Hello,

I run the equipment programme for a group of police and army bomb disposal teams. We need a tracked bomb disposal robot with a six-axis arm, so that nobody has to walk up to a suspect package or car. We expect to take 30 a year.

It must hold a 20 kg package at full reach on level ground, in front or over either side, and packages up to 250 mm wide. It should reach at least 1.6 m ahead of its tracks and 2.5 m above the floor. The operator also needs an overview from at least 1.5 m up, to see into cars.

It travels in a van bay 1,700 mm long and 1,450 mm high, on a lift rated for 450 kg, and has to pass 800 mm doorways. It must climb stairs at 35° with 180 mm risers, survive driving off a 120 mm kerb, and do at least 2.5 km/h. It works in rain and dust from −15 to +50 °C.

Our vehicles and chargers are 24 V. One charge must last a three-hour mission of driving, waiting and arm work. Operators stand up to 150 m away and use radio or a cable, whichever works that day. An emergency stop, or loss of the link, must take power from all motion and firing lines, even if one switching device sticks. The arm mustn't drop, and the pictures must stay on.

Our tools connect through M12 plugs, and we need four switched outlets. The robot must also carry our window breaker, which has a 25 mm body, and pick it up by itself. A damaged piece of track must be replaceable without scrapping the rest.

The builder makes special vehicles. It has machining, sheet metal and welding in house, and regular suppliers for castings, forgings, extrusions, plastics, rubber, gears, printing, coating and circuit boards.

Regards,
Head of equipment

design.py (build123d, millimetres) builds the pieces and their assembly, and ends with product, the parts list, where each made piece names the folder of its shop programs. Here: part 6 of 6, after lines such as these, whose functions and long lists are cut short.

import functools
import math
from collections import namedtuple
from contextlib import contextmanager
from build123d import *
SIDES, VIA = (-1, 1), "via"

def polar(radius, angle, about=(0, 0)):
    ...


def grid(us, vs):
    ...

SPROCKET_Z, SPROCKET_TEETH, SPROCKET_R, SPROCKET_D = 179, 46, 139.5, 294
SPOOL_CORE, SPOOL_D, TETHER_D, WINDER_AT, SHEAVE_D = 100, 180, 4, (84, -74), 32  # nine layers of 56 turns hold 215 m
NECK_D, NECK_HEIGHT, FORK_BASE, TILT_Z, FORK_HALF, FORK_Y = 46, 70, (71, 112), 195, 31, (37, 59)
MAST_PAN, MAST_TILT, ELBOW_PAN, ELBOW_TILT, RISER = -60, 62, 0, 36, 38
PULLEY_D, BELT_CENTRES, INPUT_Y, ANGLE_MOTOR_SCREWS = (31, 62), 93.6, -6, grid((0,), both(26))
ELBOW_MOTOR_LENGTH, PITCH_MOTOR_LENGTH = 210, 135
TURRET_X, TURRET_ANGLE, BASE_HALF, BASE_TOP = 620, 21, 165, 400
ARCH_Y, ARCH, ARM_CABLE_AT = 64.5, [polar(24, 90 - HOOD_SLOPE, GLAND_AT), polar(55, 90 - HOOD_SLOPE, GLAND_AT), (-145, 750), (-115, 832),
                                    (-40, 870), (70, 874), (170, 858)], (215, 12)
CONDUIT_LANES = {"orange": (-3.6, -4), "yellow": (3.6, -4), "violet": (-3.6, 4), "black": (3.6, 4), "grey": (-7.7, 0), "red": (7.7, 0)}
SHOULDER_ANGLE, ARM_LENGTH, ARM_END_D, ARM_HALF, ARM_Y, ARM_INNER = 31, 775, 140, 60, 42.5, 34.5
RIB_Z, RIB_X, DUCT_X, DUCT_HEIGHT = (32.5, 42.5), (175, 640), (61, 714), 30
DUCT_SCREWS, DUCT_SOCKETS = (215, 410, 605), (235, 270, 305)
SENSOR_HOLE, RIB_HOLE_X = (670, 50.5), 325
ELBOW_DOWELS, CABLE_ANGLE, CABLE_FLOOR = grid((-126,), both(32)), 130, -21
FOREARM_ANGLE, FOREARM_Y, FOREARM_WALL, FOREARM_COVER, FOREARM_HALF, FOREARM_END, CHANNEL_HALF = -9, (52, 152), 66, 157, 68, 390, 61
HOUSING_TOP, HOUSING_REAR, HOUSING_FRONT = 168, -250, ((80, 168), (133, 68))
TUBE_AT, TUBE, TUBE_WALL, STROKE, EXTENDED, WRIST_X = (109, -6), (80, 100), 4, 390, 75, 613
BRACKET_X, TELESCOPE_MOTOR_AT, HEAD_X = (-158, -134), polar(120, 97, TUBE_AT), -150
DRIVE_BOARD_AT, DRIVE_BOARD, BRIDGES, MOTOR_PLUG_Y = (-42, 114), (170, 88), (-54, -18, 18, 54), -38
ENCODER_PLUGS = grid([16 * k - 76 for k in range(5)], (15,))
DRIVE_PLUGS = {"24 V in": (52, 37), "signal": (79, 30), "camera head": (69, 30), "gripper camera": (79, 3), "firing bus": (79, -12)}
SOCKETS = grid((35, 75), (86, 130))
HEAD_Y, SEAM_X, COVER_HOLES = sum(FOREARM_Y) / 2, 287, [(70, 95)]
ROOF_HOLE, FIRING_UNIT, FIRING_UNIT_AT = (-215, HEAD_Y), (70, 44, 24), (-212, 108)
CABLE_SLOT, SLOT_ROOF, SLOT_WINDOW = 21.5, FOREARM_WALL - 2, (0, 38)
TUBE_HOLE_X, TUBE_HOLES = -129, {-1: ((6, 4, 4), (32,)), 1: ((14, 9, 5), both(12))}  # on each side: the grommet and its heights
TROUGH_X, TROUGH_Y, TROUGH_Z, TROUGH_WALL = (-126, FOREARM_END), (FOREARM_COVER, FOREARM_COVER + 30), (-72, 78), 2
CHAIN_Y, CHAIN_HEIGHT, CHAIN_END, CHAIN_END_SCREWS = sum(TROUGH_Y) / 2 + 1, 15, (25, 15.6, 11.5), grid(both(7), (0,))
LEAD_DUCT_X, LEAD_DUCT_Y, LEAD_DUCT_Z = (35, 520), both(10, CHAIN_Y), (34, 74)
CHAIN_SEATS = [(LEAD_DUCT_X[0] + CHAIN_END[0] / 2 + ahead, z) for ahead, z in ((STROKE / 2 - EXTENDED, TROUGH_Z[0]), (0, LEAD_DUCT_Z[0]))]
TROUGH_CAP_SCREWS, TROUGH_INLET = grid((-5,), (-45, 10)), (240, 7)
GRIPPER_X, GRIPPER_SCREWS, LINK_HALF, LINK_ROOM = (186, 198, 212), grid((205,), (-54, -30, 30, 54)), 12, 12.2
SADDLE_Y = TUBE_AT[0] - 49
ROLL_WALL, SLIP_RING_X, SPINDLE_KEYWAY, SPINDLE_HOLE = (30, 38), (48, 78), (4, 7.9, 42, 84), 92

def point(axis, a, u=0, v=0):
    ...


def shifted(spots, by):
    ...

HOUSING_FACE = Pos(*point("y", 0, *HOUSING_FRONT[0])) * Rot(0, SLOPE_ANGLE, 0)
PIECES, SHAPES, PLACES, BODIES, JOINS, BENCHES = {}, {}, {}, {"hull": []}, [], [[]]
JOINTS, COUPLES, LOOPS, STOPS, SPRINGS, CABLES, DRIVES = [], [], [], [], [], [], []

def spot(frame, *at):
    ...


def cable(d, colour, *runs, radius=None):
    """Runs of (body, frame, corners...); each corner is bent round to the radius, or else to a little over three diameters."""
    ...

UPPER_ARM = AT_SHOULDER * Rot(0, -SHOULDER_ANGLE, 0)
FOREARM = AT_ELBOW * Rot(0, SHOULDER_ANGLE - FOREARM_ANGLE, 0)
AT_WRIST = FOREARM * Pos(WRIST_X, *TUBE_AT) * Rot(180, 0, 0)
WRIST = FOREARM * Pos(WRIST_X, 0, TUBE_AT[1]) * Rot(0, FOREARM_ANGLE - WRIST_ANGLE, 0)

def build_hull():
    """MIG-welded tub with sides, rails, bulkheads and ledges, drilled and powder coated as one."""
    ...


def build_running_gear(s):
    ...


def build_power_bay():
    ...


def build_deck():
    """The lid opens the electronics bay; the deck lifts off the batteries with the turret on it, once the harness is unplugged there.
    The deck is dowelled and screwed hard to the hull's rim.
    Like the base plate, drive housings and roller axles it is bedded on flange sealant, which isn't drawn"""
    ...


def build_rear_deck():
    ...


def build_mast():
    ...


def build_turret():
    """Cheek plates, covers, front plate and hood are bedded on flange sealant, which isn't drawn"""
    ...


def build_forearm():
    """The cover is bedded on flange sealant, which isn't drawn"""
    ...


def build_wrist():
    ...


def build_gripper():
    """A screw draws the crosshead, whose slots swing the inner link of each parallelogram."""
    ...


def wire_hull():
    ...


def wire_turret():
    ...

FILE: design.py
def wire_arm():
    arm, fore, tube = (lambda *corners, body=body, frame=frame: (body, frame, *corners)
                       for body, frame in (("upper arm", UPPER_ARM), ("forearm", FOREARM), ("telescope", FOREARM)))
    duct = RIB_Z[1] + 14
    entry = lambda colour, y: [point("y", at, *shifted([CONDUIT_LANES[colour]], ARM_CABLE_AT)[0]) for at in (ARM_Y, y)]
    to_duct = lambda x, y, z: ((RIB_HOLE_X + x, y, 10), (RIB_HOLE_X + x, y, z))
    cable(7, "orange", arm(*entry("orange", 12), (300, 12, -10), (400, INPUT_Y + 20, 0), (ARM_LENGTH - BELT_CENTRES - ELBOW_MOTOR_LENGTH, INPUT_Y + 20, 0)))
    cable(4, "grey", arm(*entry("grey", 18), *to_duct(-6, 6, duct), (380, 18, duct), (SENSOR_HOLE[0] - 3, 18, SENSOR_HOLE[1]),
                         (SENSOR_HOLE[0], 47.5, SENSOR_HOLE[1]), (ARM_LENGTH - 62, 47, 34), (ARM_LENGTH - 62, 47, 14)))
    for x in DUCT_SOCKETS:
        cable(4, "red", arm(*entry("red", 18), *to_duct(0, 0, -48), (x + 14, 0, -48), (x, -12, -48), (x, -12, -63.5)))

    # Through the elbow: the drive rail (black); the firing unit's supply and arming pair (yellow); control rail, bus and two video pairs (violet)
    board = lambda x, z: (DRIVE_BOARD_AT[0] + x, FOREARM_Y[1] - 19, DRIVE_BOARD_AT[1] + z)
    lifted = lambda at, by=9: (at[0], at[1] - by, at[2])
    plugs = {name: board(*at) for name, at in DRIVE_PLUGS.items()}
    firing = lambda across: [(FIRING_UNIT_AT[0] + across, y, FIRING_UNIT_AT[1] - FIRING_UNIT[0] / 2 + 6) for y in (116, FOREARM_Y[1] - 12)]
    to_board = lambda name: ((plugs[name][0], 100, 149), plugs[name])
    inlet, slot_y = firing(8)[1], SLOT_ROOF - 4
    to_firing_unit = ((62, 107, 149), (62, 107, 73), (inlet[0], 107, 73), inlet)
    for s, colour, end in ((1, "black", to_board("24 V in")), (0, "yellow", to_firing_unit), (-1, "violet", to_board("signal"))):
        lane, bore_lane, bore_r = 7.05 * s, 4.2 * s, -0.5 if s else -6.3
        groove = lambda r, y, across=lane: point("y", y, *polar(across, CABLE_ANGLE + 90, polar(r, CABLE_ANGLE, (ARM_LENGTH, 0))))
        cable(7, colour, arm(*entry(colour, lane + 1.2), *to_duct(0, lane + 1.2, duct), (625, lane + 1.2, duct), (675, -24, duct + 2 - lane),
                             groove(78, -27), groove(50, -30.5), groove(bore_r, -30.5, bore_lane), groove(bore_r, 0, bore_lane)),
              fore((-bore_lane, 30, bore_r), (-bore_lane, slot_y, bore_r), (-lane, slot_y, 30), (-lane, slot_y, 66),
                   (-lane, 62.4, 85), (-lane, 62.4, 149), *end))

    # Forearm: the telescope's leads go to its gearmotor, and the others gather in the cover's grommet
    motor_end, gather = [(x, *TELESCOPE_MOTOR_AT) for x in (56, BRACKET_X[1] + 170)], [point("y", y, *COVER_HOLES[0]) for y in (116, 133)]
    for k, x in enumerate(BRIDGES):
        for plug in [board(x + along, MOTOR_PLUG_Y) for along in (-6, 6)][:2 - (k == 3)]:
            cable(3, "orange", fore(plug, lifted(plug, 12 + k), (52, 121 - k, plug[2]), *(gather if k else motor_end)))
    for k, at in enumerate(ENCODER_PLUGS):
        plug = board(at[0] + 4, at[1])
        cable(2.5, "grey", fore(plug, lifted(plug), (52, 124, plug[2] - 2.5 * k), *(gather if k else motor_end)))
    cable(3, "grey", fore(plugs["gripper camera"], lifted(plugs["gripper camera"]), (52, 124, 110), *gather))
    neck_z, window = HOUSING_TOP + RISER + 46, lambda y: [(x, y, 73) for x in (52, -186)]
    cable(6, "black", fore(plugs["camera head"], lifted(plugs["camera head"]), (52, 112, 144), *window(125), (*ROOF_HOLE, 73), (*ROOF_HOLE, neck_z),
                           (HEAD_X - NECK_D / 2, HEAD_Y, neck_z)))
    cable(4, "violet", fore(plugs["firing bus"], lifted(plugs["firing bus"]), (52, 122, 98), *window(101), *firing(14)))
    socket = lambda at, up: tuple(spot(HOUSING_FACE, *at, up))
    for k, at in enumerate(SOCKETS):
        cable(3, "yellow", fore(*firing(1 - 5 * k)[::-1], *window(96 - 3 * k)[::-1], socket(at, -22), socket(at, -9)))
    (x, z), side, hole_x = COVER_HOLES[0], FOREARM_COVER + 15, WRIST_X + TUBE_HOLE_X
    y, axis_z = TUBE_AT
    (_, (sensor_z,)), (_, (out_z, in_z)) = TUBE_HOLES.values()
    (inlet_x, inlet_z), outside, half = TROUGH_INLET, TROUGH_Y[1] + 10, CHAIN_END[0] / 2
    (fixed_x, low), (moving_x, high) = ((at, floor + TROUGH_WALL + CHAIN_END[2]) for at, floor in CHAIN_SEATS)
    bend = (high - low) / 2
    loop_x = LEAD_DUCT_X[0] - EXTENDED / 2 - 5 - bend
    cable(9, "black", fore(gather[1], (x, outside, z), (inlet_x, outside, inlet_z + 52), (inlet_x, outside, inlet_z + 12),
                           (inlet_x, CHAIN_Y, inlet_z - 12), (inlet_x, CHAIN_Y, low), (fixed_x + half, CHAIN_Y, low)))
    cable(CHAIN_HEIGHT, "black", fore((fixed_x - half, CHAIN_Y, low), (loop_x, CHAIN_Y, low)),
          tube((loop_x, CHAIN_Y, high), (moving_x - half, CHAIN_Y, high)), radius=bend)
    cable(9, "black", tube((moving_x + half, CHAIN_Y, high), (250, CHAIN_Y, high), (400, CHAIN_Y, 65), (552, CHAIN_Y, 65), (552, side + 6, axis_z + in_z),
                           (hole_x, side + 6, axis_z + in_z), (hole_x, y + 24, axis_z + in_z)))
    splice, motor_y = (TUBE_HOLE_X, -24, -in_z), INPUT_Y + 20
    cable(5, "orange", ("telescope", AT_WRIST, splice, (-150, -20, -16), (-238, -20, -16), (-238, motor_y + 6, -16), (-238, motor_y + 6, -6),
                        (-BELT_CENTRES - PITCH_MOTOR_LENGTH, motor_y + 6, -6)))
    cable(3, "grey", ("telescope", AT_WRIST, (-45, 44, 0), (TUBE_HOLE_X, 51.5, -sensor_z), (TUBE_HOLE_X, -15, -sensor_z), splice))
    cable(8, "black", tube((hole_x, y + 24, axis_z + in_z), (hole_x, y + 14, axis_z + in_z), (hole_x, y + 14, axis_z + out_z),
                           (hole_x, side + 6, axis_z + out_z), (WRIST_X, side + 6, axis_z), (WRIST_X, y, axis_z)),
          ("wrist", WRIST, (0, SADDLE_Y, 0), (0, 31, 0)))
    cable(5, "grey", ("wrist", WRIST, (0, 34.5, 0), (0, 31.5, 18), (0, 18, 31.5), (8, 0, 34.5), (ROLL_WALL[1], 0, 34), (SLIP_RING_X[0] + 3, 0, 32)))

    # Ten of the slip ring's twelve ways: jaw motor (2), its encoder (4), gripper camera's supply and video (4)
    from_ring = lambda z: ((SLIP_RING_X[1] - 1, 25, z), (SLIP_RING_X[1] + 1, 35, z), (SPINDLE_HOLE, 35, z))
    for d, colour, z in ((3, "orange", -2.2), (2.5, "grey", 2.4)):
        cable(d, colour, ("gripper", WRIST, *from_ring(z), (SPINDLE_HOLE, 14, z)))
    cable(2.5, "grey", ("gripper", WRIST, *from_ring(0.2), (SPINDLE_HOLE, 17, 0), (99, 19.2, 0), (GRIPPER_X[0] + 1, 19.3, 0), (GRIPPER_X[1], 28, 0),
                        (216, 28, 0)))


def copies(name):
    return [place * SHAPES[name] for place in PLACES[name]]


if __name__ == "__main__":
    build_hull()
    for side in SIDES:
        build_running_gear(side)
    build_power_bay()
    build_deck()
    build_rear_deck()
    build_mast()
    build_turret()
    build_forearm()
    build_wrist()
    build_gripper()
    wire_hull()
    wire_turret()
    wire_arm()
    assembly = Compound(children=[
        *copies("Hull tub"),  # Hull tub
        *copies("Bulkhead"),  # Bulkhead
        *copies("Hull side"),  # Hull side
        *copies("Side rail"),  # Side rail
        *copies("Recess back"),  # Recess back
        *copies("End ledge"),  # End ledge
        *copies("Seam ledge"),  # Seam ledge
        *copies("Tow bar"),  # Tow bar
        *copies("Tow eye"),  # Tow eye
        *copies("Mast bracket"),  # Mast bracket
        *copies("Mast bracket screw"),  # Mast bracket screw
        *copies("Track gearmotor"),  # Track gearmotor
        *copies("Track gearmotor output"),  # Track gearmotor output
        *copies("Drive housing"),  # Drive housing
        *copies("Drive bearing inner ring"),  # Drive bearing inner ring
        *copies("Drive bearing outer ring"),  # Drive bearing outer ring
        *copies("Drive spacer"),  # Drive spacer
        *copies("Drive seal"),  # Drive seal
        *copies("Drive shaft"),  # Drive shaft
        *copies("Drive shim"),  # Drive shim
        *copies("Drive nut"),  # Drive nut
        *copies("Locking screw"),  # Locking screw
        *copies("Drive key"),  # Drive key
        *copies("Drive housing screw"),  # Drive housing screw
        *copies("Sprocket hub"),  # Sprocket hub
        *copies("Sprocket disc"),  # Sprocket disc
        *copies("Sprocket ring"),  # Sprocket ring
        *copies("Sprocket bolt"),  # Sprocket bolt
        *copies("Sprocket nut"),  # Sprocket nut
        *copies("Hub screw"),  # Hub screw
        *copies("Blanking screw"),  # Blanking screw
        *copies("Roller axle"),  # Roller axle
        *copies("Roller axle screw"),  # Roller axle screw
        *copies("Return roller hub"),  # Return roller hub
        *copies("Return roller"),  # Return roller
        *copies("Wheel hub screw"),  # Wheel hub screw
        *copies("Return roller bearing inner ring"),  # Return roller bearing inner ring
        *copies("Return roller bearing outer ring"),  # Return roller bearing outer ring
        *copies("Return roller cap"),  # Return roller cap
        *copies("Return roller screw"),  # Return roller screw
        *copies("Tension slide"),  # Tension slide
        *copies("Wheel axle"),  # Wheel axle
        *copies("Tension guide"),  # Tension guide
        *copies("Tension plate"),  # Tension plate
        *copies("Tension plate screw"),  # Tension plate screw
        *copies("Tension screw"),  # Tension screw
        *copies("Tension guide screw"),  # Tension guide screw
        *copies("Axle plate"),  # Axle plate
        *copies("Fixed axle"),  # Fixed axle
        *copies("Axle plate screw"),  # Axle plate screw
        *copies("Crank pin"),  # Crank pin
        *copies("Crank washer"),  # Crank washer
        *copies("Bell crank"),  # Bell crank
        *copies("Crank hub"),  # Crank hub
        *copies("Crank bush"),  # Crank bush
        *copies("Crank post"),  # Crank post
        *copies("Crank cap"),  # Crank cap
        *copies("Crank screw"),  # Crank screw
        *copies("Crank stop"),  # Crank stop
        *copies("Crank stop screw"),  # Crank stop screw
        *copies("Anchor post"),  # Anchor post
        *copies("Wheel spring"),  # Wheel spring
        *copies("Circlip 10"),  # Circlip 10
        *copies("Road wheel hub"),  # Road wheel hub
        *copies("Road wheel"),  # Road wheel
        *copies("Road wheel bearing inner ring"),  # Road wheel bearing inner ring
        *copies("Road wheel bearing outer ring"),  # Road wheel bearing outer ring
        *copies("Road wheel cap"),  # Road wheel cap
        *copies("Road wheel screw"),  # Road wheel screw
        *copies("Track chain"),  # Track chain
        *copies("Track shoe"),  # Track shoe
        *copies("Track cleat"),  # Track cleat
        *copies("Battery liner"),  # Battery liner
        *copies("Battery"),  # Battery
        *copies("Fused pole clamp"),  # Fused pole clamp
        *copies("Pole clamp"),  # Pole clamp
        *copies("Battery bar"),  # Battery bar
        *copies("Battery bar screw"),  # Battery bar screw
        *copies("Tray buffer"),  # Tray buffer
        *copies("Electronics tray"),  # Electronics tray
        *copies("Grommet 30"),  # Grommet 30
        *copies("Track amplifier"),  # Track amplifier
        *copies("Unit screw"),  # Unit screw
        *copies("Mast amplifier"),  # Mast amplifier
        *copies("Reel amplifier"),  # Reel amplifier
        *copies("Vehicle controller"),  # Vehicle controller
        *copies("Main contactor"),  # Main contactor
        *copies("Fuse box"),  # Fuse box
        *copies("Control fuse box"),  # Control fuse box
        *copies("Main fuse"),  # Main fuse
        *copies("Harness plug"),  # Harness plug
        *copies("Board spacer"),  # Board spacer
        *copies("Power board"),  # Power board
        *copies("Board screw"),  # Board screw
        *copies("Tray screw"),  # Tray screw
        *copies("Stop button"),  # Stop button
        *copies("Panel nut M22"),  # Panel nut M22
        *copies("Main switch"),  # Main switch
        *copies("Charging socket"),  # Charging socket
        *copies("Rear camera"),  # Rear camera
        *copies("Firing key switch"),  # Firing key switch
        *copies("Hull vent"),  # Hull vent
        *copies("Panel nut M50"),  # Panel nut M50
        *copies("Cable gland"),  # Cable gland
        *copies("Panel nut M20"),  # Panel nut M20
        *copies("Deck dowel"),  # Deck dowel
        *copies("Base plate"),  # Base plate
        *copies("Turret hub"),  # Turret hub
        *copies("Turret hub screw"),  # Turret hub screw
        *copies("Slewing ring inner"),  # Slewing ring inner
        *copies("Slewing ring outer"),  # Slewing ring outer
        *copies("Slewing ring screw"),  # Slewing ring screw
        *copies("Ring dowel"),  # Ring dowel
        *copies("Rest block"),  # Rest block
        *copies("Rest block screw"),  # Rest block screw
        *copies("Deck"),  # Deck
        *copies("Deck beam"),  # Deck beam
        *copies("Base screw"),  # Base screw
        *copies("Pan spacer"),  # Pan spacer
        *copies("Cable pan"),  # Cable pan
        *copies("Pan screw"),  # Pan screw
        *copies("Deck gasket"),  # Deck gasket
        *copies("Lid spacer"),  # Lid spacer
        *copies("Bay lid"),  # Bay lid
        *copies("Deck screw"),  # Deck screw
        *copies("Carrier"),  # Carrier
        *copies("Magazine upright"),  # Magazine upright
        *copies("Upright screw"),  # Upright screw
        *copies("Carrier screw"),  # Carrier screw
        *copies("Drum hood"),  # Drum hood
        *copies("Drum side"),  # Drum side
        *copies("Drum foot"),  # Drum foot
        *copies("Plug holder"),  # Plug holder
        *copies("Panel nut M16"),  # Panel nut M16
        *copies("Fairlead seat"),  # Fairlead seat
        *copies("Grommet 14"),  # Grommet 14
        *copies("Reel axle"),  # Reel axle
        *copies("Reel spool"),  # Reel spool
        *copies("Reel screw"),  # Reel screw
        *copies("Drum foot screw"),  # Drum foot screw
        *copies("Fairlead"),  # Fairlead
        *copies("Magazine cradle"),  # Magazine cradle
        *copies("Cradle screw"),  # Cradle screw
        *copies("Tool peg"),  # Tool peg
        *copies("Large tool peg"),  # Large tool peg
        *copies("Tool magnet"),  # Tool magnet
        *copies("Tool block"),  # Tool block
        *copies("Tool keeper"),  # Tool keeper
        *copies("Keeper screw"),  # Keeper screw
        *copies("Tool"),  # Tool
        *copies("Tool screw"),  # Tool screw
        *copies("Tool cap"),  # Tool cap
        *copies("Mast foot"),  # Mast foot
        *copies("Mast actuator"),  # Mast actuator
        *copies("Mast rod"),  # Mast rod
        *copies("Mast tube"),  # Mast tube
        *copies("Mast slide"),  # Mast slide
        *copies("Mast slider"),  # Mast slider
        *copies("Slider screw"),  # Slider screw
        *copies("Mast guide"),  # Mast guide
        *copies("Mast cap"),  # Mast cap
        *copies("Mast rod screw"),  # Mast rod screw
        *copies("Mast bolt"),  # Mast bolt
        *copies("Mast screw"),  # Mast screw
        *copies("Mast junction box"),  # Mast junction box
        *copies("Junction box screw"),  # Junction box screw
        *copies("Lead bracket"),  # Lead bracket
        *copies("Lead bracket screw"),  # Lead bracket screw
        *copies("Head junction box"),  # Head junction box
        *copies("Head box screw"),  # Head box screw
        *copies("Head socket"),  # Head socket
        *copies("Socket screw"),  # Socket screw
        *copies("Head neck"),  # Head neck
        *copies("Pan servo"),  # Pan servo
        *copies("Pan servo shaft"),  # Pan servo shaft
        *copies("Servo screw"),  # Servo screw
        *copies("Fork base"),  # Fork base
        *copies("Pan bearing inner ring"),  # Pan bearing inner ring
        *copies("Pan bearing outer ring"),  # Pan bearing outer ring
        *copies("Circlip 17"),  # Circlip 17
        *copies("Pan driver"),  # Pan driver
        *copies("Fork set screw"),  # Fork set screw
        *copies("Pilot lamp"),  # Pilot lamp
        *copies("Camera housing"),  # Camera housing
        *copies("Zoom camera"),  # Zoom camera
        *copies("Camera window"),  # Camera window
        *copies("Tilt pin"),  # Tilt pin
        *copies("Lamp bracket"),  # Lamp bracket
        *copies("Lamp bracket screw"),  # Lamp bracket screw
        *copies("Lamp"),  # Lamp
        *copies("Lamp screw"),  # Lamp screw
        *copies("Fork idle arm"),  # Fork idle arm
        *copies("Fork drive arm"),  # Fork drive arm
        *copies("Tilt servo"),  # Tilt servo
        *copies("Tilt servo shaft"),  # Tilt servo shaft
        *copies("Tilt set screw"),  # Tilt set screw
        *copies("Fork screw"),  # Fork screw
        *copies("Head knob"),  # Head knob
        *copies("Turret floor"),  # Turret floor
        *copies("Turret seal"),  # Turret seal
        *copies("Cheek dowel"),  # Cheek dowel
        *copies("Turret gearmotor"),  # Turret gearmotor
        *copies("Turret gearmotor shaft"),  # Turret gearmotor shaft
        *copies("Turret motor screw"),  # Turret motor screw
        *copies("Turret pinion"),  # Turret pinion
        *copies("Pinion bridge"),  # Pinion bridge
        *copies("Pinion bush"),  # Pinion bush
        *copies("Bridge screw"),  # Bridge screw
        *copies("Turret floor screw"),  # Turret floor screw
        *copies("Turret encoder ring"),  # Turret encoder ring
        *copies("Grommet 46"),  # Grommet 46
        *copies("Encoder read head"),  # Encoder read head
        *copies("Read head screw"),  # Read head screw
        *copies("Right cheek"),  # Right cheek
        *copies("Cheek screw"),  # Cheek screw
        *copies("Hood ledge"),  # Hood ledge
        *copies("Shoulder reducer"),  # Shoulder reducer
        *copies("Shoulder reducer output"),  # Shoulder reducer output
        *copies("Shoulder reducer input"),  # Shoulder reducer input
        *copies("Output dowel"),  # Output dowel
        *copies("Shoulder barrel"),  # Shoulder barrel
        *copies("Right arm plate"),  # Right arm plate
        *copies("Output screw"),  # Output screw
        *copies("Shoulder hub"),  # Shoulder hub
        *copies("Elbow block"),  # Elbow block
        *copies("Elbow reducer"),  # Elbow reducer
        *copies("Elbow reducer output"),  # Elbow reducer output
        *copies("Elbow reducer input"),  # Elbow reducer input
        *copies("Reducer pulley"),  # Reducer pulley
        *copies("Reducer pulley screw"),  # Reducer pulley screw
        *copies("Elbow gearmotor"),  # Elbow gearmotor
        *copies("Elbow gearmotor shaft"),  # Elbow gearmotor shaft
        *copies("Pulley"),  # Pulley
        *copies("Pulley set screw"),  # Pulley set screw
        *copies("Elbow motor screw"),  # Elbow motor screw
        *copies("Joint belt"),  # Joint belt
        *copies("Elbow reducer screw"),  # Elbow reducer screw
        *copies("Elbow cable guide"),  # Elbow cable guide
        *copies("Cable guide screw"),  # Cable guide screw
        *copies("Arm rib"),  # Arm rib
        *copies("Left arm plate"),  # Left arm plate
        *copies("Conduit elbow"),  # Conduit elbow
        *copies("Panel nut M25"),  # Panel nut M25
        *copies("Arm dowel"),  # Arm dowel
        *copies("Elbow dowel"),  # Elbow dowel
        *copies("Arm screw"),  # Arm screw
        *copies("Duct spacer"),  # Duct spacer
        *copies("Top duct"),  # Top duct
        *copies("Grommet 13"),  # Grommet 13
        *copies("Bottom duct"),  # Bottom duct
        *copies("Arm socket"),  # Arm socket
        *copies("Panel nut M12"),  # Panel nut M12
        *copies("Duct screw"),  # Duct screw
        *copies("Elbow encoder ring"),  # Elbow encoder ring
        *copies("Shoulder shim"),  # Shoulder shim
        *copies("Reducer adaptor"),  # Reducer adaptor
        *copies("Reducer bolt"),  # Reducer bolt
        *copies("Left cheek"),  # Left cheek
        *copies("Shoulder motor"),  # Shoulder motor
        *copies("Shoulder motor shaft"),  # Shoulder motor shaft
        *copies("Shoulder motor screw"),  # Shoulder motor screw
        *copies("Quill"),  # Quill
        *copies("Quill key"),  # Quill key
        *copies("Quill end key"),  # Quill end key
        *copies("Quill washer"),  # Quill washer
        *copies("Quill screw"),  # Quill screw
        *copies("Shoulder encoder ring"),  # Shoulder encoder ring
        *copies("Right cheek plate"),  # Right cheek plate
        *copies("Left cheek plate"),  # Left cheek plate
        *copies("Arm amplifier"),  # Arm amplifier
        *copies("Arm fuse box"),  # Arm fuse box
        *copies("Amplifier screw"),  # Amplifier screw
        *copies("Cheek plate screw"),  # Cheek plate screw
        *copies("Barrel cap"),  # Barrel cap
        *copies("Barrel cap screw"),  # Barrel cap screw
        *copies("Strap"),  # Strap
        *copies("Strap screw"),  # Strap screw
        *copies("Strap plug"),  # Strap plug
        *copies("Side cover"),  # Side cover
        *copies("Video switch"),  # Video switch
        *copies("Video switch screw"),  # Video switch screw
        *copies("Side cover screw"),  # Side cover screw
        *copies("Whip antenna"),  # Whip antenna
        *copies("Turret plug"),  # Turret plug
        *copies("Turret camera"),  # Turret camera
        *copies("Angle plug"),  # Angle plug
        *copies("Front plate"),  # Front plate
        *copies("Driving lamp"),  # Driving lamp
        *copies("Front camera"),  # Front camera
        *copies("Front plate screw"),  # Front plate screw
        *copies("Hood"),  # Hood
        *copies("Grommet 12"),  # Grommet 12
        *copies("Grommet 6"),  # Grommet 6
        *copies("Radio"),  # Radio
        *copies("Radio wrap"),  # Radio wrap
        *copies("Right radio side"),  # Right radio side
        *copies("Left radio side"),  # Left radio side
        *copies("Radio screw"),  # Radio screw
        *copies("Conduit gland"),  # Conduit gland
        *copies("Hood screw"),  # Hood screw
        *copies("Video antenna"),  # Video antenna
        *copies("Radio side screw"),  # Radio side screw
        *copies("Radio plug"),  # Radio plug
        *copies("Service socket"),  # Service socket
        *copies("Forearm"),  # Forearm
        *copies("Elbow flange screw"),  # Elbow flange screw
        *copies("Inner tube"),  # Inner tube
        *copies("Wrist block"),  # Wrist block
        *copies("Pitch dowel"),  # Pitch dowel
        *copies("Pitch reducer"),  # Pitch reducer
        *copies("Pitch reducer output"),  # Pitch reducer output
        *copies("Pitch reducer input"),  # Pitch reducer input
        *copies("Pitch gearmotor"),  # Pitch gearmotor
        *copies("Pitch gearmotor shaft"),  # Pitch gearmotor shaft
        *copies("Pitch motor screw"),  # Pitch motor screw
        *copies("Wrist cap"),  # Wrist cap
        *copies("Pitch reducer screw"),  # Pitch reducer screw
        *copies("Wrist cap screw"),  # Wrist cap screw
        *copies("Wrist cover"),  # Wrist cover
        *copies("Wrist cover screw"),  # Wrist cover screw
        *copies("Pitch encoder ring"),  # Pitch encoder ring
        *copies("Wrist block screw"),  # Wrist block screw
        *copies("Tube plug screw"),  # Tube plug screw
        *copies("Mouth guide"),  # Mouth guide
        *copies("Tail guide"),  # Tail guide
        *copies("Tail block"),  # Tail block
        *copies("Tail screw"),  # Tail screw
        *copies("Lead screw"),  # Lead screw
        *copies("Lead nut"),  # Lead nut
        *copies("Lead nut screw"),  # Lead nut screw
        *copies("Screw bracket"),  # Screw bracket
        *copies("Screw bearing inner ring"),  # Screw bearing inner ring
        *copies("Screw bearing outer ring"),  # Screw bearing outer ring
        *copies("Telescope gearmotor"),  # Telescope gearmotor
        *copies("Telescope gearmotor shaft"),  # Telescope gearmotor shaft
        *copies("Telescope motor screw"),  # Telescope motor screw
        *copies("Lead screw nut"),  # Lead screw nut
        *copies("Belt"),  # Belt
        *copies("Bracket screw"),  # Bracket screw
        *copies("Mouth screw"),  # Mouth screw
        *copies("Stroke stop screw"),  # Stroke stop screw
        *copies("Tool socket"),  # Tool socket
        *copies("Forearm cover"),  # Forearm cover
        *copies("Wrist drive board"),  # Wrist drive board
        *copies("Firing unit"),  # Firing unit
        *copies("Firing unit screw"),  # Firing unit screw
        *copies("Forearm screw"),  # Forearm screw
        *copies("Cable trough"),  # Cable trough
        *copies("Trough screw"),  # Trough screw
        *copies("Chain end"),  # Chain end
        *copies("Lead duct"),  # Lead duct
        *copies("Trough front cap"),  # Trough front cap
        *copies("Trough rear cap"),  # Trough rear cap
        *copies("Duct bracket"),  # Duct bracket
        *copies("Head riser"),  # Head riser
        *copies("Riser screw"),  # Riser screw
        *copies("Saddle"),  # Saddle
        *copies("Pitch flange screw"),  # Pitch flange screw
        *copies("Saddle dowel"),  # Saddle dowel
        *copies("Wrist housing"),  # Wrist housing
        *copies("Roll gearmotor"),  # Roll gearmotor
        *copies("Roll gearmotor shaft"),  # Roll gearmotor shaft
        *copies("Roll motor screw"),  # Roll motor screw
        *copies("Wrist lid"),  # Wrist lid
        *copies("Wrist end screw"),  # Wrist end screw
        *copies("Spindle"),  # Spindle
        *copies("Wrist collar"),  # Wrist collar
        *copies("Roll bearing inner ring"),  # Roll bearing inner ring
        *copies("Roll bearing outer ring"),  # Roll bearing outer ring
        *copies("Roll shim"),  # Roll shim
        *copies("Roll nut"),  # Roll nut
        *copies("Slip ring rotor"),  # Slip ring rotor
        *copies("Slip ring stator"),  # Slip ring stator
        *copies("Grommet 10"),  # Grommet 10
        *copies("Slip ring screw"),  # Slip ring screw
        *copies("Saddle screw"),  # Saddle screw
        *copies("Gripper block"),  # Gripper block
        *copies("Jaw thrust bearing"),  # Jaw thrust bearing
        *copies("Jaw lead screw"),  # Jaw lead screw
        *copies("Jaw washer"),  # Jaw washer
        *copies("Jaw gearmotor"),  # Jaw gearmotor
        *copies("Jaw gearmotor shaft"),  # Jaw gearmotor shaft
        *copies("Jaw motor screw"),  # Jaw motor screw
        *copies("Spindle screw"),  # Spindle screw
        *copies("Crosshead"),  # Crosshead
        *copies("Jaw nut"),  # Jaw nut
        *copies("Inner link"),  # Inner link
        *copies("Lever pin"),  # Lever pin
        *copies("Lever roller"),  # Lever roller
        *copies("Outer link"),  # Outer link
        *copies("Jaw"),  # Jaw
        *copies("Jaw pad"),  # Jaw pad
        *copies("Finger plate"),  # Finger plate
        *copies("Finger screw"),  # Finger screw
        *copies("Finger pin"),  # Finger pin
        *copies("Gripper plate"),  # Gripper plate
        *copies("Link pin"),  # Link pin
        *copies("Gripper camera"),  # Gripper camera
        *copies("Gripper camera screw"),  # Gripper camera screw
        *copies("Gripper screw"),  # Gripper screw
    ])
    driving = lambda mm: {"roll": mm, "left track": math.degrees(mm / SPROCKET_R), "right track": math.degrees(mm / SPROCKET_R),
                          "reel": math.degrees(2 * mm / SPOOL_D)}
    product = {
        "name": "Tracked bomb disposal robot",
        "yearly": 30,
        "pieces": PIECES,
        "bodies": BODIES,
        "joins": JOINS,
        "joints": JOINTS,
        "stops": STOPS,
        "loops": LOOPS,
        "couples": COUPLES,
        "springs": SPRINGS,
        "drives": DRIVES,
        "tools": [{"on": "Jaw-1", "at": tuple(spot(WRIST, 470, 0, 0)), "payload_kg": 20}],
        "rolls": {"along": [1, 0, 0], "wheels": []},
        # Rails
        #   battery 24 V, 225 A: two strings of two batteries, each fused 150 A on its plus post -> main fuse -> master switch (35 mm2)
        #   drive rail 24 V: master switch -> two contactors in series -> fuse box: 100 A to each track amplifier (16 mm2), 10 A each to the mast and
        #     reel amplifiers, 3 A to the firing key, 50 A through the harness plug and the turret's bore to the arm (6 mm2), and from its fuse box
        #     20 A each to the forearm's drives and the firing unit (2.5 mm2) and 5 A to the three arm sockets
        #   control rail 24 V: master switch -> control fuse box, ahead of the contactors (4 mm2): 5 A to the power board, 3 A to the mast's camera
        #     and lamps, 3 A up the harness to the other cameras and lamps and the wrist drive board's logic, which take 2.2 A
        #   on the wrist drive board: 2 A each to the elbow head's camera and its servos, 1 A to the gripper camera
        #   power board: 12 V 3 A for radio, video switch and small cameras, 5 V 3 A for logic, 24 V 0.3 A for the vehicle controller
        #   charging, 20 A (4 mm2): socket -> the main fuse holder's 25 A way -> battery plus, and back by the minus bar. It works with the master
        #     switch off, and then feeds nothing else
        # Stop circuit, two channels: a contact of the stop button, then the radio's and the fibre modem's link watchdog contacts side by side, feed
        #   each of the power board's two relays, each of which feeds one contactor. The operator's heartbeat goes over the link in use only, so either
        #   link works alone. The controller can drop both relays, and reads the contactors' mirror contacts before it enables them.
        #   When either opens, all drives, tools and firing lines lose power and the spring brakes close; radio, cameras and lamps stay on.
        # Drivers, all on one CAN bus from the vehicle controller
        #   track motors (750 W, 96 A peak), brakes, encoders: a 120 A track amplifier each, orange lead through the tray
        #   turret (150 W), shoulder (400 W), elbow (200 W), their brakes and encoders: a 25 A amplifier each in the left cheek, orange leads;
        #     the elbow's runs through the arched conduit into the upper arm
        #   code rings behind the gearmotors' slip clutches: grey leads to the same amplifiers, and the wrist's to its own plug on the wrist drive board
        #   telescope (120 W), wrist pitch (80 W), roll (60 W), jaws (60 W), their brakes and encoders: the wrist drive board, fed through the elbow's
        #     hollow reducer. Each bridge has a fuse, and a shunt that trips it on a short. A second shunt in the jaw motor's own lead, with an
        #     amplifier, sets the grip: the full 2.5 A is 1 V, or 205 counts of 3 N.
        #     The energy chain in the trough, the pitch reducer's bore and the slip ring take them on to the gripper
        #   reel (80 W) and its encoder: reel amplifier, by the drum's black lead
        #   mast actuator and the mast head's servos: mast amplifier, by leads through the mast's foot and the hanging loop
        #   the elbow head's servos: drive rail and CAN from the wrist drive board's camera head plug
        # Video, a screened pair from each camera to the video switch in the side cover -> orange lead -> radio, or down the harness to the tether
        #   mast and rear cameras: harness plug and turret harness; front and overview cameras: leads of their own
        #   elbow and gripper cameras: their plugs on the wrist drive board -> its signal plug -> violet cable through elbow and conduit
        # Antennas: a 50 ohm feeder from each to its port on the radio; the whip's (RG316, 0.8 m) runs through the right cheek and the hood
        # Firing: the firing unit in the elbow housing switches the four tool sockets (thin yellow leads). Its supply and the key's arming pair come
        #   from behind the contactors, by the thick yellow cable straight to its inlet; its bus comes from a plug of its own on the wrist drive board.
        #   It keeps the sockets shorted until it has supply and key, and the operator has sent both arm and fire; a stop disarms it.
        # Where a harness twists in the elbow's or the wrist's bore, or turns inside a camera head's neck or the inner tube, its finely stranded
        #   cores run loose in a braided sleeve, without the sheath
        "cables": CABLES,
        "order": BENCHES[0],
        "show": [{"move": {**driving(500), "turret": -TURRET_ANGLE, "mast pan": -MAST_PAN, "mast tilt": 30, "wrist roll": 90, "jaws": 28},
                  "seconds": 1.8},
                 {"move": {"shoulder": -16, "elbow": 4, "telescope": 130, "wrist pitch": -12, "elbow tilt": -15}, "seconds": 1.5},
                 {"move": {"jaws": 4}, "seconds": 0.7},
                 {"move": {**driving(200), "turret": 25, "shoulder": 35, "elbow": -40, "telescope": -40, "wrist pitch": 30, "mast": -150,
                           "mast pan": 100, "elbow pan": 15}, "seconds": 2.2}],
        # Made pieces that are dowelled to each other are screwed together on trial, and the pin holes are reamed through both; they stay a pair
        "tolerances": {"together": [["Hull side", "Deck"], ["Saddle", "Wrist housing"], *grid(("Turret floor",), ("Left cheek", "Right cheek")),
                                    *grid(("Shoulder hub", "Elbow block"), ("Left arm plate", "Right arm plate"))]},
        "spec": {"grams": 375000, "volts": 24, "watts": 2600, "run_hours": 3},
    }
